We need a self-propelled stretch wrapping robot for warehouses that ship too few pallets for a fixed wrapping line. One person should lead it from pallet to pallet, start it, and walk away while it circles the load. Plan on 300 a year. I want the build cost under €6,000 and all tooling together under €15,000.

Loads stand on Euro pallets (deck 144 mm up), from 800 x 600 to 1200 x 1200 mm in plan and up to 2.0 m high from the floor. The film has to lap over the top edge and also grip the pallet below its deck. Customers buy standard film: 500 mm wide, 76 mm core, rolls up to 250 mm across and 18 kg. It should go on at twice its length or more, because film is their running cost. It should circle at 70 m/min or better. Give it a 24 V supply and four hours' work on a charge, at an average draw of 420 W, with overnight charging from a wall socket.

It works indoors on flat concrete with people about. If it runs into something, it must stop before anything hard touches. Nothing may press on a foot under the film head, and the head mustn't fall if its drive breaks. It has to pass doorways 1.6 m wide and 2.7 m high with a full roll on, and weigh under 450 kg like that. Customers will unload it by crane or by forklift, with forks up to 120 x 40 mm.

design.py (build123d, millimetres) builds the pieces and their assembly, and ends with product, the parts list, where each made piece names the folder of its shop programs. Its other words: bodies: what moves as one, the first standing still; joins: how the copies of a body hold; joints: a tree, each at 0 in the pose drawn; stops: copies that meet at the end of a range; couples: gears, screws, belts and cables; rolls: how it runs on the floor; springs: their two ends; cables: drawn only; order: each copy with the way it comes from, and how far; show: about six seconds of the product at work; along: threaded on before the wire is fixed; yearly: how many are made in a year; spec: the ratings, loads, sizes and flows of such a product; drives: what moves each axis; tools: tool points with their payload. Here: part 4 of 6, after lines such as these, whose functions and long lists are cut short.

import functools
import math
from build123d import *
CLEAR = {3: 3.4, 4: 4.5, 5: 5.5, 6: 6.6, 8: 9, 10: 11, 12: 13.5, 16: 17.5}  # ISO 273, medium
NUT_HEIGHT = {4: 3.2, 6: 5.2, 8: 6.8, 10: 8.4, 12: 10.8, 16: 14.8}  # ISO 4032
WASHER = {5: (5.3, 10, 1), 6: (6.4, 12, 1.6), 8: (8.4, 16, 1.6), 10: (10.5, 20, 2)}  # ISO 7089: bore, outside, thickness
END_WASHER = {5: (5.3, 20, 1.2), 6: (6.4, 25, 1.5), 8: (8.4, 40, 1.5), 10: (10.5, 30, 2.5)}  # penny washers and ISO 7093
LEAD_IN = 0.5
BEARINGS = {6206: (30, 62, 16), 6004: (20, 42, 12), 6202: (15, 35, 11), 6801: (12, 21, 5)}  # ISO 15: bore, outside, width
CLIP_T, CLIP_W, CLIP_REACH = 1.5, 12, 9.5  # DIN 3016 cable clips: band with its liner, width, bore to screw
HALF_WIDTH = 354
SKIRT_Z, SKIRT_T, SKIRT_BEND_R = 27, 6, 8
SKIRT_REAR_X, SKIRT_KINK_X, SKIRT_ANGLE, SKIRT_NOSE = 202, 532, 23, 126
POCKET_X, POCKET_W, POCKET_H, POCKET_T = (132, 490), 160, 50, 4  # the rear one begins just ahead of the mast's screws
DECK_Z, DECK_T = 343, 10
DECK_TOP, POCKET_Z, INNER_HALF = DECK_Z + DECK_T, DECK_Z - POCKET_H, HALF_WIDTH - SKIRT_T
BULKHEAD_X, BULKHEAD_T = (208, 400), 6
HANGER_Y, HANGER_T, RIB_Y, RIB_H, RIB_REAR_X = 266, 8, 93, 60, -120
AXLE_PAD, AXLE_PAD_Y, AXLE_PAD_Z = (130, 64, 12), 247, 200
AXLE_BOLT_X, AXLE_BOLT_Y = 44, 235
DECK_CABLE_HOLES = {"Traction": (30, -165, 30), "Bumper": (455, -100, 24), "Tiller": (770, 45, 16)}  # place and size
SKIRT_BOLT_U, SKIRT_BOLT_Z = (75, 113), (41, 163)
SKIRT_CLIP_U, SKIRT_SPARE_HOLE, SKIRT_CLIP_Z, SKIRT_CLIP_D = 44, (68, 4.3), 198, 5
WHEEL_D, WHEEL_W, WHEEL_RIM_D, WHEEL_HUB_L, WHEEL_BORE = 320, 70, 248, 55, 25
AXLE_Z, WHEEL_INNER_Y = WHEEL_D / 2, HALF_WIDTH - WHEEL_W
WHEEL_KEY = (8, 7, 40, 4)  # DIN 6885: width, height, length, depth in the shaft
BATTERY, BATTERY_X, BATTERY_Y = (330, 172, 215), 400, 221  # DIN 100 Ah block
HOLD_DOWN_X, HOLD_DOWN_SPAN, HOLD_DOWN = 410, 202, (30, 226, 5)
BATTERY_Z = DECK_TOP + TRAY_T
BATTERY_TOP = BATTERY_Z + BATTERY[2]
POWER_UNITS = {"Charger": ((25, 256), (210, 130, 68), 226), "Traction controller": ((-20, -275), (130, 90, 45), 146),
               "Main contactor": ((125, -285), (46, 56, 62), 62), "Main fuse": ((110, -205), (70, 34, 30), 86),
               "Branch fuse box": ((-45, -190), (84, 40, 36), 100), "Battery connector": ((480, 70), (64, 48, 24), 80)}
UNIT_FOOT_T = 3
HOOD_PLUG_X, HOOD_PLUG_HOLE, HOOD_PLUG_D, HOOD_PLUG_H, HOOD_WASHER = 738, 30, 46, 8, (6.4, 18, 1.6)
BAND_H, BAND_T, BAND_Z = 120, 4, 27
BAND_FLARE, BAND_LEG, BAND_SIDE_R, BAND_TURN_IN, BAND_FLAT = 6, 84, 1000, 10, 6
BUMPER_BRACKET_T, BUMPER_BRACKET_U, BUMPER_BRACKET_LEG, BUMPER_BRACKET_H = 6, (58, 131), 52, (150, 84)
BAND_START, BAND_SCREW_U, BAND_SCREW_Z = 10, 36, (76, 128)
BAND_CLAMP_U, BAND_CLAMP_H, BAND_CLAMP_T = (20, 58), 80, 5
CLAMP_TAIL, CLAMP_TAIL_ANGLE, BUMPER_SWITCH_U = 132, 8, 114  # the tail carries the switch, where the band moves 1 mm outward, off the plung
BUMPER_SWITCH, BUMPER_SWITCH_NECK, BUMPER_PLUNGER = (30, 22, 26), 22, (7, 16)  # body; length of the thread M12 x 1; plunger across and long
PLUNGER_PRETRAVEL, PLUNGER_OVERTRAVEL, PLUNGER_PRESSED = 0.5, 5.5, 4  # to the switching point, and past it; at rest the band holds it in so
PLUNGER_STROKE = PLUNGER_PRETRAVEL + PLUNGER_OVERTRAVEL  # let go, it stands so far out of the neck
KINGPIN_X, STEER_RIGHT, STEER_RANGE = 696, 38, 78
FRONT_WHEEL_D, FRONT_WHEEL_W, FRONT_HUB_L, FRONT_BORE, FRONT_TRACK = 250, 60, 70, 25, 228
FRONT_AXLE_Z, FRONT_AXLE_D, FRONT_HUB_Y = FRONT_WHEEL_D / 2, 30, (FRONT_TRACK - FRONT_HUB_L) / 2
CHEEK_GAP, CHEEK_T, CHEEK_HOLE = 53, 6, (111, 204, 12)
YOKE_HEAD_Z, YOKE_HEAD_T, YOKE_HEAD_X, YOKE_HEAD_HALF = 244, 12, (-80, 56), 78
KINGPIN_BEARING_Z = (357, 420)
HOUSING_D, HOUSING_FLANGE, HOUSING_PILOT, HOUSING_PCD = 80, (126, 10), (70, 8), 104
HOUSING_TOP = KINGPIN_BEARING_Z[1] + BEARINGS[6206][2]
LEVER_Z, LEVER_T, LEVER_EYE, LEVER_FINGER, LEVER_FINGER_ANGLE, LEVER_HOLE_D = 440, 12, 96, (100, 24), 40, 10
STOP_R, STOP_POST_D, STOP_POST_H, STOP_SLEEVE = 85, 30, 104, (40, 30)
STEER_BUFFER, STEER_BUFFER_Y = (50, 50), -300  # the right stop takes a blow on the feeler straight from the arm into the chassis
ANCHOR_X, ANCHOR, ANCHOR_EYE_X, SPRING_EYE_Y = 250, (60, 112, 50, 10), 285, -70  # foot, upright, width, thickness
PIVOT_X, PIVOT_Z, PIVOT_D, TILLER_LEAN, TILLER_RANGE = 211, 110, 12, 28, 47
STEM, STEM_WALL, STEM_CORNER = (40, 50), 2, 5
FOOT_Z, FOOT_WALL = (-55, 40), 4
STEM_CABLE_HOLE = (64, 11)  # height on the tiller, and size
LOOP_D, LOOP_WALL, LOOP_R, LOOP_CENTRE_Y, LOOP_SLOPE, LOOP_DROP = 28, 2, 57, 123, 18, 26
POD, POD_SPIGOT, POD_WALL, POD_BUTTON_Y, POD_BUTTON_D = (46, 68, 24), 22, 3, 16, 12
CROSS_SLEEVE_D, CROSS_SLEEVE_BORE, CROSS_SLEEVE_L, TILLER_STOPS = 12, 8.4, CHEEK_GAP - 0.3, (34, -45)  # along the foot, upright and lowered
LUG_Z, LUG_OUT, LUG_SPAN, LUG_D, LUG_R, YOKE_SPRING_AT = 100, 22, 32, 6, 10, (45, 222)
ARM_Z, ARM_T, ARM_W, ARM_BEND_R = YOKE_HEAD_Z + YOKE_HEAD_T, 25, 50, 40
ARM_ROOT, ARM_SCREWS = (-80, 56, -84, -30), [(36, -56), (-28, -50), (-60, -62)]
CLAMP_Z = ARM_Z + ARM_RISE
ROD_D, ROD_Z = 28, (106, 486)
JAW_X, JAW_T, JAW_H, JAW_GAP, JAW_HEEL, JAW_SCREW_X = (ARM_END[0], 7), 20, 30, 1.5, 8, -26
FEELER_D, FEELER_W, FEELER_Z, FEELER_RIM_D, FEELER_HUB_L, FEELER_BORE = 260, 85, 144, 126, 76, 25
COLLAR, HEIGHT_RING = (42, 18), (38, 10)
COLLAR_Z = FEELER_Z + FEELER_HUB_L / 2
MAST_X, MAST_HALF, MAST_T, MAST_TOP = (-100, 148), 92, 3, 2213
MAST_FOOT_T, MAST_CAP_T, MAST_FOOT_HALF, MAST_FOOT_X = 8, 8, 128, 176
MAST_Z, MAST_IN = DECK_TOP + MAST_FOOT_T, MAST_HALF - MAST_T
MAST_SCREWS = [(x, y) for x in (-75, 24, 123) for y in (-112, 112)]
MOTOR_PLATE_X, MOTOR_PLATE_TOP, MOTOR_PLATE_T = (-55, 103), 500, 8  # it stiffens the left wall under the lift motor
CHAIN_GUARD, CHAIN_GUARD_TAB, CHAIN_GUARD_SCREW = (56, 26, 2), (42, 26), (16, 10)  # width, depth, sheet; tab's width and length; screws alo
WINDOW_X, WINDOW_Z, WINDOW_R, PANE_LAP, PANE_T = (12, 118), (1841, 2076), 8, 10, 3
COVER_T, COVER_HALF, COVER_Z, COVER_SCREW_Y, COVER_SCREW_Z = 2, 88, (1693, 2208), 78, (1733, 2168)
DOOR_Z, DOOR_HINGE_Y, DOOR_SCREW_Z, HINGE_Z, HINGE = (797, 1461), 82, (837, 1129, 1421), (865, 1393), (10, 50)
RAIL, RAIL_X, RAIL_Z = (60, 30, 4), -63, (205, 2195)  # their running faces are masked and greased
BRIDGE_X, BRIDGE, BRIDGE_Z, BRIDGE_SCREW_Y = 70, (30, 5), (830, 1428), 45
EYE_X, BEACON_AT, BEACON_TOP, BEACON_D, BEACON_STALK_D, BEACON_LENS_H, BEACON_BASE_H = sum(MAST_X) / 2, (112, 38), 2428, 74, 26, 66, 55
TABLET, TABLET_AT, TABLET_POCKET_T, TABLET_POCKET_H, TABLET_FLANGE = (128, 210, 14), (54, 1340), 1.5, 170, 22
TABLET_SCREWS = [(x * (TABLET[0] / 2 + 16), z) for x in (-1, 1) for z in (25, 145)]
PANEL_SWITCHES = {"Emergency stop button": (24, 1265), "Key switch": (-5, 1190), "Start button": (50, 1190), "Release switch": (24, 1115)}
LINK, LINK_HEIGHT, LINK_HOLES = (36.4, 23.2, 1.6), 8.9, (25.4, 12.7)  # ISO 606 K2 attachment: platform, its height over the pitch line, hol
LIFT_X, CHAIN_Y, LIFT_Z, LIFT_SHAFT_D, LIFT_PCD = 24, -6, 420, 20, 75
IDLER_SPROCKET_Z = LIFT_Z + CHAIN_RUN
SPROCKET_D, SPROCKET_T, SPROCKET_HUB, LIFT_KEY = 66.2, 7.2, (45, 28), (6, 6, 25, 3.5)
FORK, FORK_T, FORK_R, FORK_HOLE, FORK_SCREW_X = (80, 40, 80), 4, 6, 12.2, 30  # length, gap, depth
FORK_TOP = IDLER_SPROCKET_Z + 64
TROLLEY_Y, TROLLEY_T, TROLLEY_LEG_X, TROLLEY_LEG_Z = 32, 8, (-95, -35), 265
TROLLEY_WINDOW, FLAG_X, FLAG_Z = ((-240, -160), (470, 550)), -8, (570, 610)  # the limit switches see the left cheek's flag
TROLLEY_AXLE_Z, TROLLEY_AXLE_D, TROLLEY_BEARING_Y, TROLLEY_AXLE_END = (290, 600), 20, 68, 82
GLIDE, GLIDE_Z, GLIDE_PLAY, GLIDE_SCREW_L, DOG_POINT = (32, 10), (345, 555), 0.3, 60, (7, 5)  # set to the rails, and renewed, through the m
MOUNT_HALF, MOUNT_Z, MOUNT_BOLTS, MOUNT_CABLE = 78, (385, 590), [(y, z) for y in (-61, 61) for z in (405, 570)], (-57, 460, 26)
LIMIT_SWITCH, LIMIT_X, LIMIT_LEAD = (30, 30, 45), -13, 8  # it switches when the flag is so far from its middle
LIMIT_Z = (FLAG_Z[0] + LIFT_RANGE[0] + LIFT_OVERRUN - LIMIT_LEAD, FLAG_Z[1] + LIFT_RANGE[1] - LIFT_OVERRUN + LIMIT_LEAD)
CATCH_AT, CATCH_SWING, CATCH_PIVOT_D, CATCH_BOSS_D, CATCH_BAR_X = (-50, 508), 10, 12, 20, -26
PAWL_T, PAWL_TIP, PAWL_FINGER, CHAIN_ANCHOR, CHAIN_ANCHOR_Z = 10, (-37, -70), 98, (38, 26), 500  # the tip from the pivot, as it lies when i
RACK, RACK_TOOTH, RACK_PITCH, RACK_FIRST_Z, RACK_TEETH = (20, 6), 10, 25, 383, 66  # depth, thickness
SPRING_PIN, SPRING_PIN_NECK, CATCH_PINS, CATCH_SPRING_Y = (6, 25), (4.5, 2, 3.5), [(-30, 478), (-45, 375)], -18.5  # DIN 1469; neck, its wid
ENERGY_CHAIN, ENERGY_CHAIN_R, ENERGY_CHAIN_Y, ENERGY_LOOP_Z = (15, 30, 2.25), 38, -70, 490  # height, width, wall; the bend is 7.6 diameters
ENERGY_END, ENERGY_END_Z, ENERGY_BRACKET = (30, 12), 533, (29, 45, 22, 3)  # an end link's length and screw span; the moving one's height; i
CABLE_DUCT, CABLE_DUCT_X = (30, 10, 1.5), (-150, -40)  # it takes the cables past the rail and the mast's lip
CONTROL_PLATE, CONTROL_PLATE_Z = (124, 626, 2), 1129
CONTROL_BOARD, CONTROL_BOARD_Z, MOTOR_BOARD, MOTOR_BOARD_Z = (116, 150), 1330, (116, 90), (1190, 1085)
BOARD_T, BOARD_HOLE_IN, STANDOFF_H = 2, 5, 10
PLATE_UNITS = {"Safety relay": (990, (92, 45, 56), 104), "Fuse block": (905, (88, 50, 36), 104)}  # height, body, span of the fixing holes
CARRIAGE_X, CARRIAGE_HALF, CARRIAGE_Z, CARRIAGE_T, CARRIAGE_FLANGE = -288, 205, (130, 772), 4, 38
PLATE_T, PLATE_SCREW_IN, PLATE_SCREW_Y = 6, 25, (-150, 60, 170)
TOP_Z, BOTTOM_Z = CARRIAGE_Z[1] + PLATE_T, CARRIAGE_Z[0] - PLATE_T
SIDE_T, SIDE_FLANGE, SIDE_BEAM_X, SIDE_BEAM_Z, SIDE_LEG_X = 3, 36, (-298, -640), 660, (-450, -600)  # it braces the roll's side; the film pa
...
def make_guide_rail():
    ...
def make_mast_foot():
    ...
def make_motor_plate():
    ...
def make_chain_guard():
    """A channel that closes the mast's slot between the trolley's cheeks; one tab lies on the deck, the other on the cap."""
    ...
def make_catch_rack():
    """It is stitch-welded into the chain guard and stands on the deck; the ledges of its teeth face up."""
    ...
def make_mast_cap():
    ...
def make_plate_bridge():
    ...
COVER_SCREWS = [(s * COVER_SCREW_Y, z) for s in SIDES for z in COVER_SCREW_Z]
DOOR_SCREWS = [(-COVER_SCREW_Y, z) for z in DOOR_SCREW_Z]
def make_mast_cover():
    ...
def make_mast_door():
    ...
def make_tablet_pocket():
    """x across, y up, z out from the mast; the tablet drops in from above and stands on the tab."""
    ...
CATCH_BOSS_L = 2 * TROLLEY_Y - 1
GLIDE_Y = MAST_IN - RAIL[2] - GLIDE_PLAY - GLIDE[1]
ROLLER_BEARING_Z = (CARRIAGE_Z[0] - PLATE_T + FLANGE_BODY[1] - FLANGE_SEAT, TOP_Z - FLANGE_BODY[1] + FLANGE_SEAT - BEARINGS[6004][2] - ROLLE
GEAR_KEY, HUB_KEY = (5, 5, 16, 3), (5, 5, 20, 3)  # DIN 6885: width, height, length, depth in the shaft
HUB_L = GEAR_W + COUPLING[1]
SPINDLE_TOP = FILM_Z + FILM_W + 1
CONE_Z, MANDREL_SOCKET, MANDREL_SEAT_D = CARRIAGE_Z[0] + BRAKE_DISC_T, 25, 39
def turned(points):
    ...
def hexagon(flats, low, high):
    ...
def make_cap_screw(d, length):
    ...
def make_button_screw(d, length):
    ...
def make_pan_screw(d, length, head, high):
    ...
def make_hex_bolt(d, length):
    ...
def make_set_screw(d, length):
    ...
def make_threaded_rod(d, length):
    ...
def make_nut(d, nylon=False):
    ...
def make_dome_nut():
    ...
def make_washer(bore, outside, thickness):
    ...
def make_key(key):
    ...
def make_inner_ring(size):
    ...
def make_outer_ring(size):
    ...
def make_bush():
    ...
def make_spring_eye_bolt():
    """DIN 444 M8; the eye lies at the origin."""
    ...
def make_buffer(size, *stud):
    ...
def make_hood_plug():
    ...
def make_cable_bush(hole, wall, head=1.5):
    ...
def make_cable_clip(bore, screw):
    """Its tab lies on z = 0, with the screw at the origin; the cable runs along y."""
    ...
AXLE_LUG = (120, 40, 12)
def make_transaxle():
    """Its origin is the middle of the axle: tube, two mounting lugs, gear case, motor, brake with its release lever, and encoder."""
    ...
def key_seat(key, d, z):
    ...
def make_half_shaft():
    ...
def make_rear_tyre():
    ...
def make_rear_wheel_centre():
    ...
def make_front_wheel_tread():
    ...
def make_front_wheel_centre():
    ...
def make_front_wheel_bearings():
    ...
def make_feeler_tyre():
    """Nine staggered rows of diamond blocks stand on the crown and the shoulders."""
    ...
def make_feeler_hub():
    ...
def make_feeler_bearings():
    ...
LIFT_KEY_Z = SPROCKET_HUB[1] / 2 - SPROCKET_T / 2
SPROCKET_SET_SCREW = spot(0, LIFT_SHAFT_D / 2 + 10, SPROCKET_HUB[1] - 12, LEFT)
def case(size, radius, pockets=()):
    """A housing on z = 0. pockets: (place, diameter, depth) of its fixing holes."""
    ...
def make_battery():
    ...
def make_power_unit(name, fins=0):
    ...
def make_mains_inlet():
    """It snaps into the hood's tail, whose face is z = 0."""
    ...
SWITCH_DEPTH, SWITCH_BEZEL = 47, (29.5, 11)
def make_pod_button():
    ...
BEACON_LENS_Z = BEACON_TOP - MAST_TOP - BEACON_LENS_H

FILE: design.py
def make_beacon_lens():
    r, high = BEACON_D / 2, BEACON_LENS_H
    with BuildPart() as lens:
        revolve(half_section([(0, 0), (r, 0), (r, 14), (r - 1.5, 14), (r - 1.5, high - 5, 6), (8, high - 3), (8, high, 2), (0, high)]), Axis.Z)
        with Locations((0, 0, 16)):
            with PolarLocations(r - 1.5, 24):
                Cylinder(1.5, high - 28, align=STANDING)
    return lens.part


def band_gap():
    """From the outer face of the clamp plate's tail, at the switch, to the inside of the band."""
    start, way = Vector(point(TAIL_ON_BAND, BUMPER_SWITCH_U)) - Vector(BAND_START + BAND_LEG, BUMPER_BRACKET_T + BAND_SIDE_R), Vector(direction(TAIL_ON_BAND, 0, -1, 0))
    return math.sqrt(start.dot(way) ** 2 - start.length ** 2 + (BAND_SIDE_R - BAND_T) ** 2) - start.dot(way)


def make_bumper_switch():
    """z = 0 is the end of its neck. A leg of the band that is pushed inward lands there before the plunger bottoms."""
    d, length = BUMPER_PLUNGER
    with BuildPart() as switch:
        revolve(half_section([(0, 0), (6, 0, -LEAD_IN), (6, BUMPER_SWITCH_NECK), (0, BUMPER_SWITCH_NECK)]), Axis.Z)
        with Locations((0, 0, BUMPER_SWITCH_NECK)):
            add(case(BUMPER_SWITCH, 3))
        Cylinder(d / 2, length, align=STANDING, mode=Mode.SUBTRACT)
    return switch.part


def make_bumper_switch_plunger():
    """z = 0 is its tip. At rest the band holds it in and the contacts are shut; a push on the hoop bows a leg outward, the plunger springs out, and they open."""
    r, length = BUMPER_PLUNGER[0] / 2 - 0.02, BUMPER_PLUNGER[1]
    return turned([(0, 0), (r, 0, r - 0.5), (r, length), (0, length)])


def make_bumper_switch_nut():
    with BuildPart() as nut:
        add(hexagon(17, 0, 4))
        Cylinder(6, 12, mode=Mode.SUBTRACT)
    return nut.part


def make_guard_switch():
    """Its plunger is drawn held down, 2 mm past the switching point; it springs up and opens both contacts when the guard lifts."""
    (long, wide, high), (inboard, d, proud) = GUARD_SWITCH, GUARD_PLUNGER
    with BuildPart() as switch:
        add(case(GUARD_SWITCH, 2, [((s * GUARD_SWITCH_SPAN / 2, 0, 0), CLEAR[4], high) for s in SIDES]))
        extrude(panel((-d - 4, d + 4), (0, inboard + d / 2 + 2), 2), high)
        with Locations((0, inboard)):
            Cylinder(d / 2, high + proud, align=STANDING)
    return switch.part


def make_guard_switch_plug():
    return turned([(0, 0), (9, 0), (9, 4, -1), (6, 4), (6, GUARD_PLUG_H - 4, -1), (3.5, GUARD_PLUG_H - 4), (3.5, GUARD_PLUG_H), (0, GUARD_PLUG_H)])


def make_photocell():
    """It looks along -x; its M12 socket points down y."""
    thick, deep, high = PHOTOCELL
    with BuildPart() as cell:
        add(case((deep, high, thick), 4, [((*at, 0), CLEAR[4], thick) for at in PHOTOCELL_SCREWS]))
        with Locations(spot(0, -high / 2, thick / 2, RIGHT)):
            Cylinder(7, 26, align=STANDING)
    return cell.part


def make_photocell_lens():
    return case((PHOTOCELL[0] - 6, PHOTOCELL[2] - 16, 1.5), 3)


def make_junction_box():
    deep, wide, high = JUNCTION_BOX
    return case((high, wide, deep), 5, [((z - sum(JUNCTION_SCREW_Z) / 2, 0, 0), 5, 14) for z in JUNCTION_SCREW_Z])


def keyed_insert(play=0):
    """The section of an M12 connector's insert, with its keyway (IEC 61076-2-101)."""
    return Circle(4 + play, mode=Mode.PRIVATE) - Pos(4, 0) * Rectangle(3 - 2 * play, 2 - 2 * play, mode=Mode.PRIVATE)


def make_load_cell_socket():
    mouth = Plane.XY.offset(CELL_SOCKET_L) * keyed_insert(0.1)
    with BuildPart() as socket:
        add(hexagon(17, 0, 4))
        Cylinder(6, PLATE_T + 4, align=HANGING)
        Cylinder(7.5, CELL_SOCKET_L, align=STANDING)
        extrude(mouth, -8, mode=Mode.SUBTRACT)
    return socket.part


def make_load_cell_plug():
    """An angled plug; its lead leaves along x."""
    (d, long), insert = CELL_PLUG, keyed_insert()
    with BuildPart() as plug:
        extrude(insert, -7)
        revolve(half_section([(0, 0), (d / 2 + 0.5, 0), (d / 2 + 0.5, d + 2, 3), (0, d + 2)]), Axis.Z)
        revolve(Plane.XY.offset(d / 2 + 1) * outline([(0, 0), (0, d / 2 - 1), (long - 14, d / 2 - 1), (long, 3.5), (long, 0)]), Axis((0, 0, d / 2 + 1), FRONT))
    return plug.part


def make_load_cell():
    """A bending beam; its live end, at the origin, reaches through the top plate to the dancer's shaft."""
    wide, long, high = LOAD_CELL
    with BuildPart() as cell:
        extrude(Plane.YZ * outline([(-wide / 2, 1), (LOAD_CELL_SCREWS[0] - 10, 1), (LOAD_CELL_SCREWS[0] - 10, 0), (long - wide / 2, 0), (long - wide / 2, high), (-wide / 2, high)]), wide / 2, both=True)
        with Locations((0, 0, 1)):
            Cylinder(7, PLATE_T + 1, align=HANGING)
        with Locations((0, 30, high / 2)):
            Cylinder(8, high + 2, mode=Mode.SUBTRACT)
        with Locations(*[(0, y) for y in (0, *LOAD_CELL_SCREWS)]):
            Cylinder(CLEAR[6] / 2, 3 * high, mode=Mode.SUBTRACT)
    return cell.part


# ================================================================ where every copy stands

def lift(places, height):
    """The same places, each moved along its own z."""
    return [place * Pos(0, 0, height) for place in places]


def facing_back(places):
    return [place * Rot(180, 0, 0) for place in places]


def standing(points, z, way=UP):
    return [spot(x, y, z, way) for x, y in points]


def across(frame, x, half, z):
    """A place on the right and one on the left, both pointing outward."""
    return [frame * spot(x, s * half, z, (0, s, 0)) for s in SIDES]


def on_left_wall(points, out=0):
    return [spot(x, MAST_HALF + out, z, LEFT, REAR) for x, z in points]


def on_carriage_front(points, out=0, way=FRONT):
    return [spot(CARRIAGE_X + out, y, z, way) for y, z in points]


def on_controls(points, out=0):
    return [CONTROLS * Pos(x, y, out) for x, y in points]


HERE = Location()
REAR_HUBS = across(HERE, 0, WHEEL_INNER_Y, AXLE_Z)
FRONT_HUBS = across(STEERING, 0, FRONT_HUB_Y, FRONT_AXLE_Z)
KINGPIN_BEARINGS = [STEERING * Pos(0, 0, z) for z in KINGPIN_BEARING_Z]
FEELER_ENDS = [FEELER * spot(0, 0, ROD_Z[0], DOWN), FEELER * spot(0, 0, ROD_Z[1])]
TROLLEY_HUBS = [place for x, z in TROLLEY_AXLES for place in across(HERE, x, TROLLEY_BEARING_Y, z)]
GLIDES = [place for z in GLIDE_Z for place in across(HERE, RAIL_X, GLIDE_Y, z)]
CATCH = spot(CATCH_AT[0], 0, CATCH_AT[1], RIGHT)
LIFT_DRIVE, LIFT_IDLER = spot(LIFT_X, CHAIN_Y, LIFT_Z, RIGHT), spot(LIFT_X, CHAIN_Y, IDLER_SPROCKET_Z, RIGHT)
ROLLERS = [SLOW, FAST]
ROLLER_BEARINGS = [roller * Pos(0, 0, z) for roller in ROLLERS for z in ROLLER_BEARING_Z]
IDLER_BEARINGS = [Pos(*at, z) for at in IDLERS.values() for z in (IDLER_Z[0], IDLER_Z[1] - BEARINGS[6801][2])]
STRETCH_DRIVE = PINION * Pos(0, 0, CARRIAGE_Z[1])
GEAR_TOP, GUARD_Z = GEAR_Z + GEAR_W, CARRIAGE_Z[0] - GUARD_DROP - GUARD_T
GEAR_ENDS = [SLOW * Pos(0, 0, GEAR_TOP + COUPLING[1]), FAST * Pos(0, 0, GEAR_TOP)]
HINGES = [Pos(MAST_X[1] + HINGE[0] / 2, DOOR_HINGE_Y + HINGE[0] * 0.4, z) for z in HINGE_Z]
SWITCHES = on_left_wall(PANEL_SWITCHES.values())
TABLET_PLACE, = on_left_wall([TABLET_AT])
WINDOW = spot(sum(WINDOW_X) / 2, -MAST_IN, sum(WINDOW_Z) / 2, LEFT)
PHOTOCELL_PLACE, = on_carriage_front([PHOTOCELL_AT], PHOTOCELL_PLATE_T)
SLOT_SCREWS = both_sides(*[SKIRT * spot(u, 0, SKIRT_BOLT_Z[1], RIGHT) for u in SKIRT_BOLT_U])
BAND_CLAMPS = [Pos(0, 0, sum(BAND_SCREW_Z) / 2) * Rot(turn, 0, 0) * BAND for turn in (0, 180)]
BUMPER_SWITCH_NUTS = [clamp * TAIL_ON_BAND * spot(BUMPER_SWITCH_U, BAND_CLAMP_T, 0, LEFT) for clamp in BAND_CLAMPS]
BUMPER_PLUNGERS = lift(BUMPER_SWITCH_NUTS, -BAND_CLAMP_T - round(band_gap() - 0.04, 2))  # their tips bear on the band
BUMPER_SWITCHES = lift(BUMPER_PLUNGERS, PLUNGER_STROKE - PLUNGER_PRESSED)
SKIRT_CLIPS = both_sides(SKIRT * spot(SKIRT_CLIP_U, SKIRT_T, SKIRT_CLIP_Z, LEFT, UP))
FOOT_CLIP_PLACE = spot(*FOOT_CLIP_SCREW, MAST_Z, UP, LEFT)
ENERGY_LOOP = Pos(ENERGY_LOOP_X, ENERGY_CHAIN_Y, ENERGY_LOOP_Z)
STRIKER_Z = CARRIAGE_Z[0] + GUARD_SWITCH[2] + GUARD_PLUNGER[2]
CELL_SOCKET = spot(*CELL_SOCKET_AT, CARRIAGE_Z[1], DOWN, REAR)
SWITCH_TOPS = ("Emergency stop mushroom", "Switch key", "Start button cap", "Release knob")
LINK_PLACE = spot(LINK_X, CHAIN_Y, CHAIN_ANCHOR_Z, FRONT)
PHOTOCELL_BOLTS = on_carriage_front([(PHOTOCELL_BOLT_Y, z) for z in PHOTOCELL_BOLT_Z], PHOTOCELL_PLATE_T)

CHASSIS = {
    "Deck": [Pos(0, 0, DECK_Z)],
    "Rear fork pocket": [Pos(POCKET_X[0], 0, POCKET_Z)],
    "Front fork pocket": [Pos(POCKET_X[1], 0, POCKET_Z)],
    "Rear bulkhead": [spot(BULKHEAD_X[0], 0, 0, FRONT)],
    "Front bulkhead": [spot(BULKHEAD_X[1], 0, 0, FRONT)],
    "Deck rib": [Pos(0, y, DECK_Z) * UPRIGHT for y in (-RIB_Y, RIB_Y + HANGER_T)],
    "Axle hanger": [Pos(0, y, 0) * UPRIGHT for y in (-HANGER_Y, HANGER_Y + HANGER_T)],
    "Cross rib": [spot(RIB_REAR_X - HANGER_T, 0, DECK_Z, FRONT)],
    "Axle pad": [Rot(0, 0, turn) * Pos(0, AXLE_PAD_Y, AXLE_PAD_Z) for turn in (180, 0)],
    "Right skirt": [Pos(SKIRT_KINK_X, -HALF_WIDTH)],
    "Left skirt": [Pos(SKIRT_KINK_X, HALF_WIDTH)],
    "Battery tray": [Pos(BATTERY_X, s * BATTERY_Y, DECK_TOP) for s in SIDES],
    "Hood bracket": HOOD_BRACKETS,
    "Spring anchor": [Pos(ANCHOR_X, SPRING_EYE_Y, DECK_TOP)],
    "Transaxle": [Pos(0, 0, AXLE_Z)],
    "Axle screw": standing([(i * AXLE_BOLT_X, j * AXLE_BOLT_Y) for i in SIDES for j in SIDES], AXLE_PAD_Z - AXLE_LUG[2], DOWN),
    "Kingpin housing": [Pos(KINGPIN_X, 0, DECK_TOP)],
    "Kingpin bearing outer ring": KINGPIN_BEARINGS,
    "Housing screw": standing(HOUSING_SCREWS, DECK_TOP + HOUSING_FLANGE[1]),
    "Stop post": standing([STOP_POST], DECK_TOP),
    "Stop sleeve": standing([STOP_POST], DECK_TOP + STOP_POST_H - STOP_SLEEVE[1]),
    "Stop post screw": standing([STOP_POST], DECK_Z, DOWN),
    "Steering buffer": [spot(*STEER_BUFFER_AT, FRONT)],
    "Steering buffer nut": [spot(BULKHEAD_X[1], *STEER_BUFFER_AT[1:], REAR)],
    "Spring eye bolt": [spot(*STEERING_EYE, FRONT)],
    "Spring adjusting nut": [spot(ANCHOR_X, SPRING_EYE_Y, SPRING_Z, FRONT), spot(ANCHOR_X - ANCHOR[3], SPRING_EYE_Y, SPRING_Z, REAR)],
    "Steering spring": [STEERING_SPRING_PLACE],
    "Bumper bracket": [Pos(0, 0, sum(SKIRT_BOLT_Z) / 2) * Rot(turn, 0, 0) * SKIRT for turn in (0, 180)],
    "Bracket screw": both_sides(*[SKIRT * spot(u, 0, SKIRT_BOLT_Z[0], RIGHT) for u in SKIRT_BOLT_U]),
    "Slot washer": SLOT_SCREWS,
    "Slot screw": lift(SLOT_SCREWS, WASHER[6][2]),
    "Bumper band": [Pos(0, 0, BAND_Z)],
    "Band clamp plate": BAND_CLAMPS,
    "Band screw": BAND_SCREWS,
    "Bumper switch": BUMPER_SWITCHES,
    "Bumper switch plunger": BUMPER_PLUNGERS,
    "Bumper switch nut": BUMPER_SWITCH_NUTS,
    "Skirt cable clip": SKIRT_CLIPS,
    "Skirt clip screw": both_sides(SKIRT * spot(SKIRT_CLIP_U, 0, SKIRT_CLIP_Z, RIGHT)),
    "Skirt clip nut": lift(SKIRT_CLIPS, CLIP_T),
    **{f"{name} cable bush": [Pos(x, y, DECK_TOP)] for name, (x, y, _) in DECK_CABLE_HOLES.items()},
    "Battery": [Pos(BATTERY_X, s * BATTERY_Y, BATTERY_Z) for s in SIDES],
    "Hold-down rod": standing(HOLD_DOWN_RODS, DECK_Z + 250),
    "Hold-down bar": [Pos(HOLD_DOWN_X, s * BATTERY_Y, BATTERY_TOP) for s in SIDES],
    "Hold-down nut": standing(HOLD_DOWN_RODS, BATTERY_TOP + HOLD_DOWN[2]),
    **{name: [Pos(*at, DECK_TOP)] for name, (at, _, _) in POWER_UNITS.items()},
    "Power unit screw": standing(UNIT_SCREWS, DECK_TOP + UNIT_FOOT_T),
    "Lower buffer": standing(LOWER_BUFFERS, DECK_TOP),
    "Hood": [HERE],
    "Hood washer": HOOD_SCREWS,
    "Hood screw": lift(HOOD_SCREWS, HOOD_WASHER[2]),
    "Hood plug": [HOOD_PLUG],
    "Mains inlet": [HOOD_INLET],
}
MAST = {
    "Mast foot": [Pos(0, 0, DECK_TOP)],
    "Right mast half": [Pos(0, 0, MAST_Z)],
    "Left mast half": [Pos(0, 0, MAST_Z)],
    "Guide rail": [Pos(RAIL_X, s * MAST_IN, RAIL_Z[0]) * Rot(0, 0, 90 + 90 * s) for s in SIDES],
    "Plate bridge": [spot(BRIDGE_X, 0, z, FRONT) for z in BRIDGE_Z],
    "Mast cap": [Pos(0, 0, MAST_TOP - MAST_CAP_T)],
    "Motor plate": [Pos(0, MAST_HALF + MOTOR_PLATE_T, 0) * UPRIGHT],
    "Weld nut": [spot(MAST_X[1] - MAST_T, y, z, REAR) for y, z in sorted(COVER_SCREWS + DOOR_SCREWS)] + [spot(x, MAST_IN, z, RIGHT, UP) for x, z in TABLET_WALL_SCREWS],
    "Mast screw": standing(MAST_SCREWS, MAST_Z),
    "Chain guard": [Pos(MAST_X[0], 0, DECK_TOP)],
    "Catch rack": [Pos(MAST_X[0], CHAIN_Y + RACK[1] / 2, DECK_TOP) * UPRIGHT],
    "Chain guard screw": standing(CHAIN_GUARD_SCREWS[0], DECK_TOP + CHAIN_GUARD[2]) + standing(CHAIN_GUARD_SCREWS[1], MAST_TOP + CHAIN_GUARD[2]),
    "Foot cable clip": [FOOT_CLIP_PLACE],
    "Foot clip screw": lift([FOOT_CLIP_PLACE], CLIP_T),
    "Energy chain": [ENERGY_LOOP],
    "Energy chain screw": [spot(BRIDGE_X - ENERGY_CHAIN[2], y, BRIDGE_Z[1], REAR) for y in ENERGY_SCREW_Y],
    "Upper buffer": standing(UPPER_BUFFERS, MAST_TOP - MAST_CAP_T, DOWN),
    "Lifting eye": [Pos(EYE_X, 0, MAST_TOP)],
    "Lifting eye nut": [spot(EYE_X, 0, MAST_TOP - MAST_CAP_T, DOWN)],
    "Beacon base": [Pos(*BEACON_AT, MAST_TOP)],
    "Beacon lens": [Pos(*BEACON_AT, MAST_TOP + BEACON_LENS_Z)],
    "Lift motor": [LIFT_DRIVE],
    "Lift motor screw": on_left_wall(LIFT_MOTOR_SCREWS, MOTOR_PLATE_T),
    "Tension fork": [Pos(LIFT_X, CHAIN_Y, IDLER_SPROCKET_Z)],
    "Tension screw": standing(FORK_SCREWS, MAST_TOP),
    "Tension nut": standing(FORK_SCREWS, FORK_TOP) + standing(FORK_SCREWS, FORK_TOP - FORK_T, DOWN),
    "Idler sprocket bearing": [LIFT_IDLER],
    "Idler sprocket bolt": lift([LIFT_IDLER], FORK[1] / 2 + FORK_T),
    "Idler sprocket nut": [spot(LIFT_X, CHAIN_Y + FORK[1] / 2 + FORK_T, IDLER_SPROCKET_Z, LEFT)],
    "Lift chain": [LIFT_DRIVE],
    "Limit switch": [spot(LIMIT_X, MAST_IN, z, RIGHT) for z in LIMIT_Z],
    "Limit switch screw": on_left_wall(LIMIT_SCREWS),
    "Control plate": on_controls([(0, CONTROL_PLATE_Z)], -CONTROL_PLATE[2]),
    "Control plate screw": on_controls(CONTROL_PLATE_SCREWS),
    "Board standoff": on_controls(BOARD_POSTS),
    "Control board": on_controls([(0, CONTROL_BOARD_Z)], STANDOFF_H),
    "Motor board": on_controls([(0, z) for z in MOTOR_BOARD_Z], STANDOFF_H),
    "Board screw": on_controls(BOARD_POSTS, STANDOFF_H + BOARD_T),
    **{name: on_controls([(0, z)]) for name, (z, _, _) in PLATE_UNITS.items()},
    "Plate unit screw": on_controls(PLATE_UNIT_SCREWS, UNIT_FOOT_T),
    "Plate unit nut": facing_back(on_controls(PLATE_UNIT_SCREWS, -CONTROL_PLATE[2])),
    **{name: [place] for name, place in zip(PANEL_SWITCHES, SWITCHES)},

    **{name + " nut": facing_back(lift([place], -MAST_T)) for name, place in zip(PANEL_SWITCHES, SWITCHES)},
    **{name: lift([place], SWITCH_BEZEL[1]) for name, place in zip(SWITCH_TOPS, SWITCHES)},
    "Tablet pocket": [TABLET_PLACE],
    "Tablet pocket screw": [TABLET_PLACE * Pos(x, y, TABLET_POCKET_T) for x, y in TABLET_SCREWS],
    "Tablet": [TABLET_PLACE * Pos(0, TABLET[1] / 2 - TABLET_POCKET_T - 1, 0.5)],
    "Radio window": [WINDOW],
    "Radio module": lift([WINDOW], PANE_T),
    "Mast cover": [spot(MAST_X[1], 0, COVER_Z[0], FRONT)],
    "Mast door": [spot(MAST_X[1], 0, DOOR_Z[0], FRONT)],
    "Hinge pin half": HINGES,
    "Hinge socket half": HINGES,
    "Mast cover screw": [spot(MAST_X[1] + COVER_T, y, z, FRONT) for y, z in COVER_SCREWS + DOOR_SCREWS],
}
REAR_WHEELS = {
    "Half shaft": REAR_HUBS,
    "Wheel key": [hub * key_seat(WHEEL_KEY, WHEEL_BORE, WHEEL_HUB_L / 2) for hub in REAR_HUBS],
    "Rear wheel centre": REAR_HUBS,
    "Rear tyre": REAR_HUBS,
    "Rear wheel washer": lift(REAR_HUBS, WHEEL_HUB_L),
    "Rear wheel bolt with thread lock": lift(REAR_HUBS, WHEEL_HUB_L + END_WASHER[10][2]),
}
YOKE = {
    "Yoke head": [STEERING * Pos(0, 0, YOKE_HEAD_Z)],
    "Yoke cheek": [STEERING * Pos(0, y, 0) * UPRIGHT for y in (-CHEEK_GAP / 2, YOKE_HALF)],
    "Kingpin": [STEERING * Pos(0, 0, YOKE_HEAD_Z)],
    "Front axle": [STEERING * spot(0, 0, FRONT_AXLE_Z, LEFT)],
    "Kingpin bearing inner ring": KINGPIN_BEARINGS,
    "Bearing spacer": lift(KINGPIN_BEARINGS[:1], BEARINGS[6206][2]),
    "Lever spacer": [STEERING * Pos(0, 0, HOUSING_TOP)],
    "Steering lever": [STEERING * Pos(0, 0, LEVER_Z)],
    "Kingpin washer": [STEERING * Pos(0, 0, LEVER_Z + LEVER_T)],
    "Kingpin bolt with thread lock": [STEERING * Pos(0, 0, LEVER_Z + LEVER_T + END_WASHER[10][2])],
    "Front wheel bearings": FRONT_HUBS,
    "Front wheel washer": lift(FRONT_HUBS, FRONT_HUB_L),
    "Front wheel bolt with thread lock": lift(FRONT_HUBS, FRONT_HUB_L + END_WASHER[10][2]),
    "Cross sleeve": [STEERING * spot(x, -CROSS_SLEEVE_L / 2, z, LEFT) for x, z in CROSS_BOLTS],
    "Cross bolt": [STEERING * spot(x, -YOKE_HALF, z, RIGHT) for x, z in CROSS_BOLTS],
    "Cross bolt nut": [STEERING * spot(x, YOKE_HALF, z, LEFT) for x, z in CROSS_BOLTS],
    "Tiller pin": [STEERING * spot(PIVOT_X, 0, PIVOT_Z, LEFT)],
    "Tiller pin washer": across(STEERING, PIVOT_X, YOKE_HALF, PIVOT_Z),
    "Dome nut": across(STEERING, PIVOT_X, YOKE_HALF + WASHER[10][2], PIVOT_Z),
    "Tiller spring": [TILLER_SPRING_PLACE],
    "Feeler arm": [STEERING * Pos(0, 0, ARM_Z)],
    "Arm screw": [STEERING * place for place in standing(ARM_SCREWS, YOKE_HEAD_Z, DOWN)],
    "Clamp jaw": [FEELER * Pos(0, 0, CLAMP_Z + ARM_T - JAW_H)],
    "Clamp screw": [FEELER * spot(JAW_SCREW_X, -JAW_T, CLAMP_Z + ARM_T / 2, RIGHT)],
}
FRONT_WHEELS = {"Front wheel centre": FRONT_HUBS, "Front wheel tread": FRONT_HUBS}
TILLER_PIECES = {
    "Tiller foot": [TILLER],
    "Tiller stem": [TILLER * Pos(0, 0, FOOT_Z[1])],
    "Handle loop": [HANDLE * spot(0, s * STEM[1] / 2, -LOOP_DROP, (s, 0, 0), (0, s, 0)) for s in SIDES],
    "Spring lug": [TILLER * Pos(-STEM[0] / 2, 0, LUG_Z)],
    "Tiller bush": across(TILLER, 0, STEM[1] / 2, 0),
    "Stem cable bush": [TILLER * Pos(0, 0, FOOT_Z[1]) * STEM_CABLE],
    "Button pod": [HANDLE],
    "Pod screw": [HANDLE * POD_SCREW],
    "Drive button": [HANDLE * Pos(0, s * POD_BUTTON_Y, POD[2]) for s in SIDES],
}
FEELER_PIECES = {
    "Feeler rod": [FEELER * Pos(0, 0, ROD_Z[0] + 0.5)],
    "Wheel collar": [FEELER * Pos(0, 0, COLLAR_Z)],
    "Collar set screw": [FEELER * spot(0, -ROD_D / 2 - 5, COLLAR_Z + COLLAR[1] / 2, RIGHT)],
    "Feeler wheel bearings": [FEELER * Pos(0, 0, FEELER_Z)],
    "Feeler rod washer": FEELER_ENDS,
    "Feeler rod screw with thread lock": lift(FEELER_ENDS, END_WASHER[10][2]),
}
HEIGHT_STOP = {"Height ring": [FEELER * Pos(0, 0, CLAMP_Z + ARM_T)], "Ring set screw": [FEELER * spot(0, -ROD_D / 2 - 5, CLAMP_Z + ARM_T + HEIGHT_RING[1] / 2, RIGHT)]}
FEELER_WHEEL = {"Feeler wheel hub": [FEELER * Pos(0, 0, FEELER_Z)], "Feeler tyre": [FEELER * Pos(0, 0, FEELER_Z)]}
LIFT_SHAFT = {
    "Lift motor shaft": [LIFT_DRIVE],
    "Lift key": [LIFT_DRIVE * key_seat(LIFT_KEY, LIFT_SHAFT_D, LIFT_KEY_Z)],
    "Drive sprocket": [LIFT_DRIVE],
    "Sprocket set screw": [LIFT_DRIVE * SPROCKET_SET_SCREW],
}
CARRIAGE = {
    "Trolley cheek": [Pos(0, y, 0) * UPRIGHT for y in (-TROLLEY_Y, TROLLEY_Y + TROLLEY_T)],
    "Mounting plate": [spot(CARRIAGE_X, 0, 0, FRONT)],
    "Catch bar": [spot(CATCH_BAR_X, 0, sum(FLAG_Z) / 2, FRONT)],
    "Catch pivot screw": lift([CATCH], TROLLEY_Y + TROLLEY_T),
    "Catch pivot nut": lift(facing_back([CATCH]), TROLLEY_Y + TROLLEY_T),
    "Cheek spring pin": [spot(CATCH_PINS[1][0], CATCH_SPRING_Y, CATCH_PINS[1][1], LEFT)],
    "Catch spring": [CATCH_SPRING_PLACE],
    "Energy chain bracket": [spot(ENERGY_BRACKET_X, -TROLLEY_Y - TROLLEY_T, ENERGY_END_Z, RIGHT)],
    "Energy chain moving end": [ENERGY_LOOP * Rot(0, 0, 180)],
    "Moving end screw": [spot(ENERGY_BRACKET_X + ENERGY_CHAIN[2], y, ENERGY_END_Z, FRONT) for y in ENERGY_SCREW_Y],
    "Cable duct": [spot(CABLE_DUCT_X[0], -TROLLEY_Y - TROLLEY_T - CABLE_DUCT[1] / 2, MOUNT_CABLE[1], FRONT, UP)],
    "Trolley axle": [spot(x, 0, z, LEFT) for x, z in TROLLEY_AXLES],
    "Trolley bearing inner ring": TROLLEY_HUBS,
    "Trolley circlip": lift(TROLLEY_HUBS, BEARINGS[6202][2] + 0.05),
    "Glide button": GLIDES,
    "Glide screw": facing_back(lift(GLIDES, DOG_POINT[1] - GLIDE_SCREW_L)),
    "Glide lock nut": facing_back(lift(GLIDES, TROLLEY_Y - GLIDE_Y)),
    "Mount bolt": on_carriage_front(MOUNT_BOLTS, -CARRIAGE_T, REAR),
    "Mount washer": on_carriage_front(MOUNT_BOLTS, TROLLEY_T),
    "Mount nut": on_carriage_front(MOUNT_BOLTS, TROLLEY_T + WASHER[10][2]),
    "Carriage front plate": [Pos(CARRIAGE_X, 0, 0)],
    "Bottom plate": [Pos(0, 0, BOTTOM_Z)],
    "Top plate": [Pos(0, 0, CARRIAGE_Z[1])],
    "Bottom plate screw": standing(PLATE_SCREWS, CARRIAGE_Z[0] + CARRIAGE_T),
    "Top plate screw": standing(PLATE_SCREWS, CARRIAGE_Z[1] - CARRIAGE_T, DOWN),
    "Carriage side plate": [HERE],
    "Side plate foot screw": standing(SIDE_FOOT_SCREWS, CARRIAGE_Z[0] + SIDE_T),
    "Side plate top screw": standing(SIDE_TOP_SCREWS, CARRIAGE_Z[1] - SIDE_T, DOWN),
    "Side plate front screw": [spot(x, CARRIAGE_HALF + SIDE_T, z, LEFT) for x, z in SIDE_FRONT_SCREWS],
    "Lower bearing flange": standing([SLOW_AT, FAST_AT], BOTTOM_Z, DOWN),
    "Upper bearing flange": standing([SLOW_AT, FAST_AT], TOP_Z),
    "Roller bearing outer ring": ROLLER_BEARINGS,
    "Flange screw": standing(FLANGE_SCREWS, BOTTOM_Z - FLANGE[1], DOWN) + standing(FLANGE_SCREWS, TOP_Z + FLANGE[1]),
    "Stretch motor": [Pos(*PINION_AT, CARRIAGE_Z[1])],
    "Stretch motor screw": standing(STRETCH_MOTOR_SCREWS, TOP_Z),
    "Idler shaft": standing(IDLERS.values(), CARRIAGE_Z[0]),
    "Lower idler sleeve": standing(IDLERS.values(), CARRIAGE_Z[0]),
    "Idler spacer": standing(IDLERS.values(), IDLER_Z[0] + BEARINGS[6801][2]),
    "Upper idler sleeve": standing(IDLERS.values(), IDLER_Z[1]),
    "Idler bearing inner ring": IDLER_BEARINGS,
    "Idler screw": standing(IDLERS.values(), BOTTOM_Z, DOWN) + standing([IDLERS["exit"], IDLERS["entry"]], TOP_Z),
    "Load cell": standing([IDLERS["dancer"]], TOP_Z),
    "Load cell screw": standing([(IDLERS["dancer"][0], IDLERS["dancer"][1] + y) for y in LOAD_CELL_SCREWS], TOP_Z + LOAD_CELL[2]),
    "Dancer screw": standing([IDLERS["dancer"]], TOP_Z + LOAD_CELL[2]),
    "Film spindle": standing([FILM_AT], CARRIAGE_Z[0]),
    "Spindle washer": standing([FILM_AT], SPINDLE_TOP),
    "Spindle bolt with thread lock": standing([FILM_AT], BOTTOM_Z, DOWN) + standing([FILM_AT], SPINDLE_TOP + END_WASHER[10][2]),
    "Brake disc": standing([FILM_AT], CARRIAGE_Z[0]),
    "Guard switch": GUARD_SWITCH_PLACES,
    "Guard switch plug": standing(GUARD_SWITCHES, CARRIAGE_Z[0] + GUARD_SWITCH[2]),
    "Guard switch screw": standing(GUARD_SWITCH_SCREWS, CARRIAGE_Z[0] + GUARD_SWITCH[2]),
    "Cover bracket": [cover_wall(s) for s in SIDES],
    "Cover bracket screw": COVER_BRACKET_SCREWS,
    "Gear cover": [Pos(0, 0, TOP_Z)],
    "Gear cover screw": GEAR_COVER_SCREWS,
    "Photocell bracket": lift([PHOTOCELL_PLACE], -PHOTOCELL_PLATE_T),
    "Photocell washer": PHOTOCELL_BOLTS,
    "Photocell bolt": lift(PHOTOCELL_BOLTS, WASHER[6][2]),
    "Photocell bolt nut": on_carriage_front([(PHOTOCELL_BOLT_Y, z) for z in PHOTOCELL_BOLT_Z], -CARRIAGE_T, REAR),
    "Photocell": [PHOTOCELL_PLACE],
    "Photocell lens": [PHOTOCELL_PLACE * spot(-PHOTOCELL[1] / 2, 0, PHOTOCELL[0] / 2, REAR, UP)],
    "Photocell screw": [PHOTOCELL_PLACE * Pos(x, y, PHOTOCELL[0]) for x, y in PHOTOCELL_SCREWS],
    "Photocell nut": [PHOTOCELL_PLACE * spot(x, y, -PHOTOCELL_PLATE_T, DOWN, LEFT) for x, y in PHOTOCELL_SCREWS],
    "Junction box": [spot(CARRIAGE_X - CARRIAGE_T, JUNCTION_Y, sum(JUNCTION_SCREW_Z) / 2, REAR, UP)],
    "Junction box screw": on_carriage_front([(JUNCTION_Y, z) for z in JUNCTION_SCREW_Z]),
    "Trailing cable bush": on_carriage_front([MOUNT_CABLE[:2]], 0, REAR),
    "Load cell socket": [CELL_SOCKET],
    "Load cell plug": lift([CELL_SOCKET], CELL_SOCKET_L),
    "Earth washer": on_carriage_front([(JUNCTION_Y, EARTH_Z)]),
    "Earth bolt": on_carriage_front([(JUNCTION_Y, EARTH_Z)], WASHER[8][2]),
    "Earth nut": on_carriage_front([(JUNCTION_Y, EARTH_Z)], -CARRIAGE_T, REAR),
}
SAFETY_CATCH = {
    "Catch pawl": [Pos(0, CHAIN_Y + PAWL_T / 2, 0) * CATCH],
    "Catch boss": lift([CATCH], -CATCH_BOSS_L / 2),
    "Chain anchor": lift([LINK_PLACE], -TROLLEY_T),
    "Attachment link": [LINK_PLACE],
    "Link screw": [LINK_PLACE * Pos(x, y, LINK[2]) for x, y in LINK_SCREWS],
    "Pawl spring pin": [spot(CATCH_PINS[0][0], CATCH_SPRING_Y, CATCH_PINS[0][1], RIGHT)],
}
TROLLEY_ROLLERS = {"Trolley roller": TROLLEY_HUBS, "Trolley bearing outer ring": TROLLEY_HUBS}
STRETCH_ROLLERS = {
    "Roller tube": lift(ROLLERS, sum(ROLLER_Z) / 2),
    "Roller facing": lift(ROLLERS, ROLLER_Z[0]),
    "Lower journal": [roller * spot(0, 0, ROLLER_Z[0], DOWN) for roller in ROLLERS],
    "Gear washer": GEAR_ENDS,
    "Gear screw with thread lock": lift(GEAR_ENDS, END_WASHER[6][2]),
}
SLOW_ROLLER = {
    "Slow journal": lift([SLOW], ROLLER_Z[1]),
    "Slow gear": lift([SLOW], GEAR_Z),
    "Coupling hub": lift([SLOW], GEAR_Z),
    "Hub key": [SLOW * key_seat(HUB_KEY, GEAR_BORE, GEAR_Z + HUB_L / 2)],
    "Coupling screw": [SLOW * Pos(*polar((0, 0), COUPLING_PCD / 2, a), GEAR_TOP + COUPLING[1]) for a in range(0, 360, 72)],
}
FAST_ROLLER = {
    "Fast journal": lift([FAST], ROLLER_Z[1]),
    "Fast gear": lift([FAST], GEAR_Z),
    "Fast gear key": [FAST * key_seat(GEAR_KEY, GEAR_BORE, GEAR_Z + GEAR_W / 2)],
}
PINION_SHAFT = {
    "Stretch motor shaft": [STRETCH_DRIVE],
    "Pinion key": [PINION * key_seat(GEAR_KEY, PINION_BORE, GEAR_Z + GEAR_W / 2)],
    "Pinion": lift([PINION], GEAR_Z),
    "Pinion washer": lift([PINION], GEAR_TOP),
    "Pinion screw with thread lock": lift([PINION], GEAR_TOP + END_WASHER[5][2]),
}
MANDREL = {
    "Lower cone": standing([FILM_AT], CONE_Z),
    "Mandrel tube": standing([FILM_AT], FILM_Z + CONE_L - MANDREL_SOCKET),
    "Upper cone": standing([FILM_AT], FILM_Z + FILM_W - CONE_L),
    "Film roll": standing([FILM_AT], FILM_Z),
}
GUARD = {
    "Guard plate": [Pos(0, 0, GUARD_Z)],
    "Guard pin": standing(GUARD_PINS, CARRIAGE_Z[0]),
    "Guard nut": standing(GUARD_PINS, GUARD_Z, DOWN),
    "Striker screw": standing(STRIKERS, GUARD_Z, DOWN),
    "Striker nut": standing(STRIKERS, GUARD_Z + GUARD_T) + standing(STRIKERS, STRIKER_Z - NUT_HEIGHT[8]) + standing(STRIKERS, STRIKER_Z + END_WASHER[8][2]),
    "Striker washer": standing(STRIKERS, STRIKER_Z),
}
PLACES = {**CHASSIS, **MAST, **REAR_WHEELS, **YOKE, **FRONT_WHEELS, **TILLER_PIECES, **FEELER_PIECES, **HEIGHT_STOP, **FEELER_WHEEL, **LIFT_SHAFT, **CARRIAGE, **SAFETY_CATCH, **TROLLEY_ROLLERS,
          **STRETCH_ROLLERS, **SLOW_ROLLER, **FAST_ROLLER, **PINION_SHAFT, **MANDREL, **GUARD,
          "Idler sprocket": [LIFT_IDLER], "Roller bearing inner ring": ROLLER_BEARINGS, "Idler tube": standing(IDLERS.values(), sum(IDLER_Z) / 2), "Idler bearing outer ring": IDLER_BEARINGS}


def placed(name, piece):
    return [place * piece for place in PLACES[name]]


if __name__ == "__main__":
    assembly = Compound(children=[
        *placed("Deck", make_deck()),  # Deck
        *placed("Rear fork pocket", make_rear_fork_pocket()),  # Rear fork pocket
        *placed("Front fork pocket", make_front_fork_pocket()),  # Front fork pocket
        *placed("Rear bulkhead", make_rear_bulkhead()),  # Rear bulkhead
        *placed("Front bulkhead", make_front_bulkhead()),  # Front bulkhead
        *placed("Deck rib", make_deck_rib()),  # Deck rib
        *placed("Axle hanger", make_axle_hanger()),  # Axle hanger
        *placed("Cross rib", make_cross_rib()),  # Cross rib
        *placed("Axle pad", make_axle_pad()),  # Axle pad
        *placed("Right skirt", make_right_skirt()),  # Right skirt
        *placed("Left skirt", make_left_skirt()),  # Left skirt
        *placed("Battery tray", make_battery_tray()),  # Battery tray
        *placed("Hood bracket", make_hood_bracket()),  # Hood bracket
        *placed("Spring anchor", make_spring_anchor()),  # Spring anchor
        *placed("Hood", make_hood()),  # Hood
        *placed("Hood washer", make_washer(*HOOD_WASHER)),  # Hood washer
        *placed("Hood screw", make_button_screw(6, 12)),  # Hood screw
        *placed("Traction cable bush", make_cable_bush(DECK_CABLE_HOLES["Traction"][2], DECK_T)),  # Traction cable bush
        *placed("Bumper cable bush", make_cable_bush(DECK_CABLE_HOLES["Bumper"][2], DECK_T)),  # Bumper cable bush
        *placed("Tiller cable bush", make_cable_bush(DECK_CABLE_HOLES["Tiller"][2], DECK_T)),  # Tiller cable bush
        *placed("Hood plug", make_hood_plug()),  # Hood plug
        *placed("Mains inlet", make_mains_inlet()),  # Mains inlet
        *placed("Transaxle", make_transaxle()),  # Transaxle
        *placed("Half shaft", make_half_shaft()),  # Half shaft
        *placed("Axle screw", make_hex_bolt(10, 25)),  # Axle screw
        *placed("Wheel key", make_key(WHEEL_KEY)),  # Wheel key
        *placed("Rear wheel centre", make_rear_wheel_centre()),  # Rear wheel centre
        *placed("Rear tyre", make_rear_tyre()),  # Rear tyre
        *placed("Rear wheel washer", make_washer(*END_WASHER[10])),  # Rear wheel washer
        *placed("Rear wheel bolt with thread lock", make_hex_bolt(10, 25)),  # Rear wheel bolt with thread lock
        *placed("Bumper bracket", make_bumper_bracket()),  # Bumper bracket
        *placed("Bracket screw", make_button_screw(6, 12)),  # Bracket screw
        *placed("Slot washer", make_washer(*WASHER[6])),  # Slot washer
        *placed("Slot screw", make_hex_bolt(6, 16)),  # Slot screw
        *placed("Bumper band", make_bumper_band()),  # Bumper band
        *placed("Band clamp plate", make_band_clamp_plate()),  # Band clamp plate
        *placed("Band screw", make_button_screw(5, 16)),  # Band screw
        *placed("Bumper switch", make_bumper_switch()),  # Bumper switch
        *placed("Bumper switch plunger", make_bumper_switch_plunger()),  # Bumper switch plunger
        *placed("Bumper switch nut", make_bumper_switch_nut()),  # Bumper switch nut
        *placed("Skirt cable clip", make_cable_clip(SKIRT_CLIP_D, 6)),  # Skirt cable clip
        *placed("Skirt clip screw", make_button_screw(6, 16)),  # Skirt clip screw
        *placed("Skirt clip nut", make_nut(6, nylon=True)),  # Skirt clip nut
        *placed("Kingpin housing", make_kingpin_housing()),  # Kingpin housing
        *placed("Housing screw", make_cap_screw(8, 20)),  # Housing screw
        *placed("Kingpin bearing inner ring", make_inner_ring(6206)),  # Kingpin bearing inner ring
        *placed("Kingpin bearing outer ring", make_outer_ring(6206)),  # Kingpin bearing outer ring
        *placed("Yoke head", make_yoke_head()),  # Yoke head
        *placed("Yoke cheek", make_yoke_cheek()),  # Yoke cheek
        *placed("Kingpin", make_kingpin()),  # Kingpin
        *placed("Front axle", make_front_axle()),  # Front axle
        *placed("Bearing spacer", make_bearing_spacer()),  # Bearing spacer
        *placed("Lever spacer", make_lever_spacer()),  # Lever spacer
        *placed("Steering lever", make_steering_lever()),  # Steering lever
        *placed("Kingpin washer", make_washer(*END_WASHER[10])),  # Kingpin washer
        *placed("Kingpin bolt with thread lock", make_hex_bolt(10, 25)),  # Kingpin bolt with thread lock
        *placed("Stop post", make_stop_post()),  # Stop post
        *placed("Stop sleeve", make_stop_sleeve()),  # Stop sleeve
        *placed("Stop post screw", make_hex_bolt(12, 30)),  # Stop post screw
        *placed("Steering buffer", make_buffer(STEER_BUFFER, 10, 28)),  # Steering buffer
        *placed("Steering buffer nut", make_nut(10, nylon=True)),  # Steering buffer nut
        *placed("Spring eye bolt", make_spring_eye_bolt()),  # Spring eye bolt
        *placed("Spring adjusting nut", make_nut(8)),  # Spring adjusting nut
        *placed("Steering spring", make_steering_spring()),  # Steering spring
        *placed("Front wheel centre", make_front_wheel_centre()),  # Front wheel centre
        *placed("Front wheel tread", make_front_wheel_tread()),  # Front wheel tread
        *placed("Front wheel bearings", make_front_wheel_bearings()),  # Front wheel bearings
        *placed("Front wheel washer", make_washer(*END_WASHER[10])),  # Front wheel washer
        *placed("Front wheel bolt with thread lock", make_hex_bolt(10, 25)),  # Front wheel bolt with thread lock
        *placed("Tiller foot", make_tiller_foot()),  # Tiller foot
        *placed("Tiller stem", make_tiller_stem()),  # Tiller stem
        *placed("Handle loop", make_handle_loop()),  # Handle loop
        *placed("Spring lug", make_spring_lug()),  # Spring lug
        *placed("Tiller bush", make_bush()),  # Tiller bush
        *placed("Stem cable bush", make_cable_bush(STEM_CABLE_HOLE[1], STEM_WALL)),  # Stem cable bush
        *placed("Tiller pin", make_tiller_pin()),  # Tiller pin

        *placed("Tiller pin washer", make_washer(*WASHER[10])),  # Tiller pin washer
        *placed("Dome nut", make_dome_nut()),  # Dome nut
        *placed("Cross sleeve", make_cross_sleeve()),  # Cross sleeve
        *placed("Cross bolt", make_hex_bolt(8, 80)),  # Cross bolt
        *placed("Cross bolt nut", make_nut(8, nylon=True)),  # Cross bolt nut
        *placed("Tiller spring", make_tiller_spring()),  # Tiller spring
        *placed("Button pod", make_button_pod()),  # Button pod
        *placed("Pod screw", make_pan_screw(3.5, 13, 6.6, 2.9)),  # Pod screw
        *placed("Drive button", make_pod_button()),  # Drive button
        *placed("Feeler arm", make_feeler_arm()),  # Feeler arm
        *placed("Arm screw", make_cap_screw(10, 35)),  # Arm screw
        *placed("Clamp jaw", make_clamp_jaw()),  # Clamp jaw
        *placed("Clamp screw", make_button_screw(8, 35)),  # Clamp screw
        *placed("Feeler rod", make_feeler_rod()),  # Feeler rod
        *placed("Wheel collar", make_wheel_collar()),  # Wheel collar
        *placed("Height ring", make_height_ring()),  # Height ring
        *placed("Collar set screw", make_set_screw(5, 5)),  # Collar set screw
        *placed("Ring set screw", make_set_screw(5, 5)),  # Ring set screw
        *placed("Feeler wheel hub", make_feeler_hub()),  # Feeler wheel hub
        *placed("Feeler tyre", make_feeler_tyre()),  # Feeler tyre
        *placed("Feeler wheel bearings", make_feeler_bearings()),  # Feeler wheel bearings
        *placed("Feeler rod washer", make_washer(*END_WASHER[10])),  # Feeler rod washer
        *placed("Feeler rod screw with thread lock", make_button_screw(10, 25)),  # Feeler rod screw with thread lock
        *placed("Battery", make_battery()),  # Battery
        *placed("Hold-down rod", make_threaded_rod(8, 250)),  # Hold-down rod
        *placed("Hold-down bar", make_hold_down_bar()),  # Hold-down bar
        *placed("Hold-down nut", make_nut(8, nylon=True)),  # Hold-down nut
        *placed("Charger", make_power_unit("Charger", fins=9)),  # Charger
        *placed("Traction controller", make_power_unit("Traction controller", fins=6)),  # Traction controller
        *placed("Main contactor", make_power_unit("Main contactor")),  # Main contactor
        *placed("Main fuse", make_power_unit("Main fuse")),  # Main fuse
        *placed("Branch fuse box", make_power_unit("Branch fuse box")),  # Branch fuse box
        *placed("Battery connector", make_power_unit("Battery connector")),  # Battery connector
        *placed("Power unit screw", make_cap_screw(5, 12)),  # Power unit screw
        *placed("Mast foot", make_mast_foot()),  # Mast foot
        *placed("Right mast half", make_right_mast_half()),  # Right mast half
        *placed("Left mast half", make_left_mast_half()),  # Left mast half
        *placed("Guide rail", make_guide_rail()),  # Guide rail
        *placed("Plate bridge", make_plate_bridge()),  # Plate bridge
        *placed("Mast cap", make_mast_cap()),  # Mast cap
        *placed("Motor plate", make_motor_plate()),  # Motor plate
        *placed("Chain guard", make_chain_guard()),  # Chain guard
        *placed("Catch rack", make_catch_rack()),  # Catch rack
        *placed("Mast cover", make_mast_cover()),  # Mast cover
        *placed("Mast door", make_mast_door()),  # Mast door
        *placed("Tablet pocket", make_tablet_pocket()),  # Tablet pocket
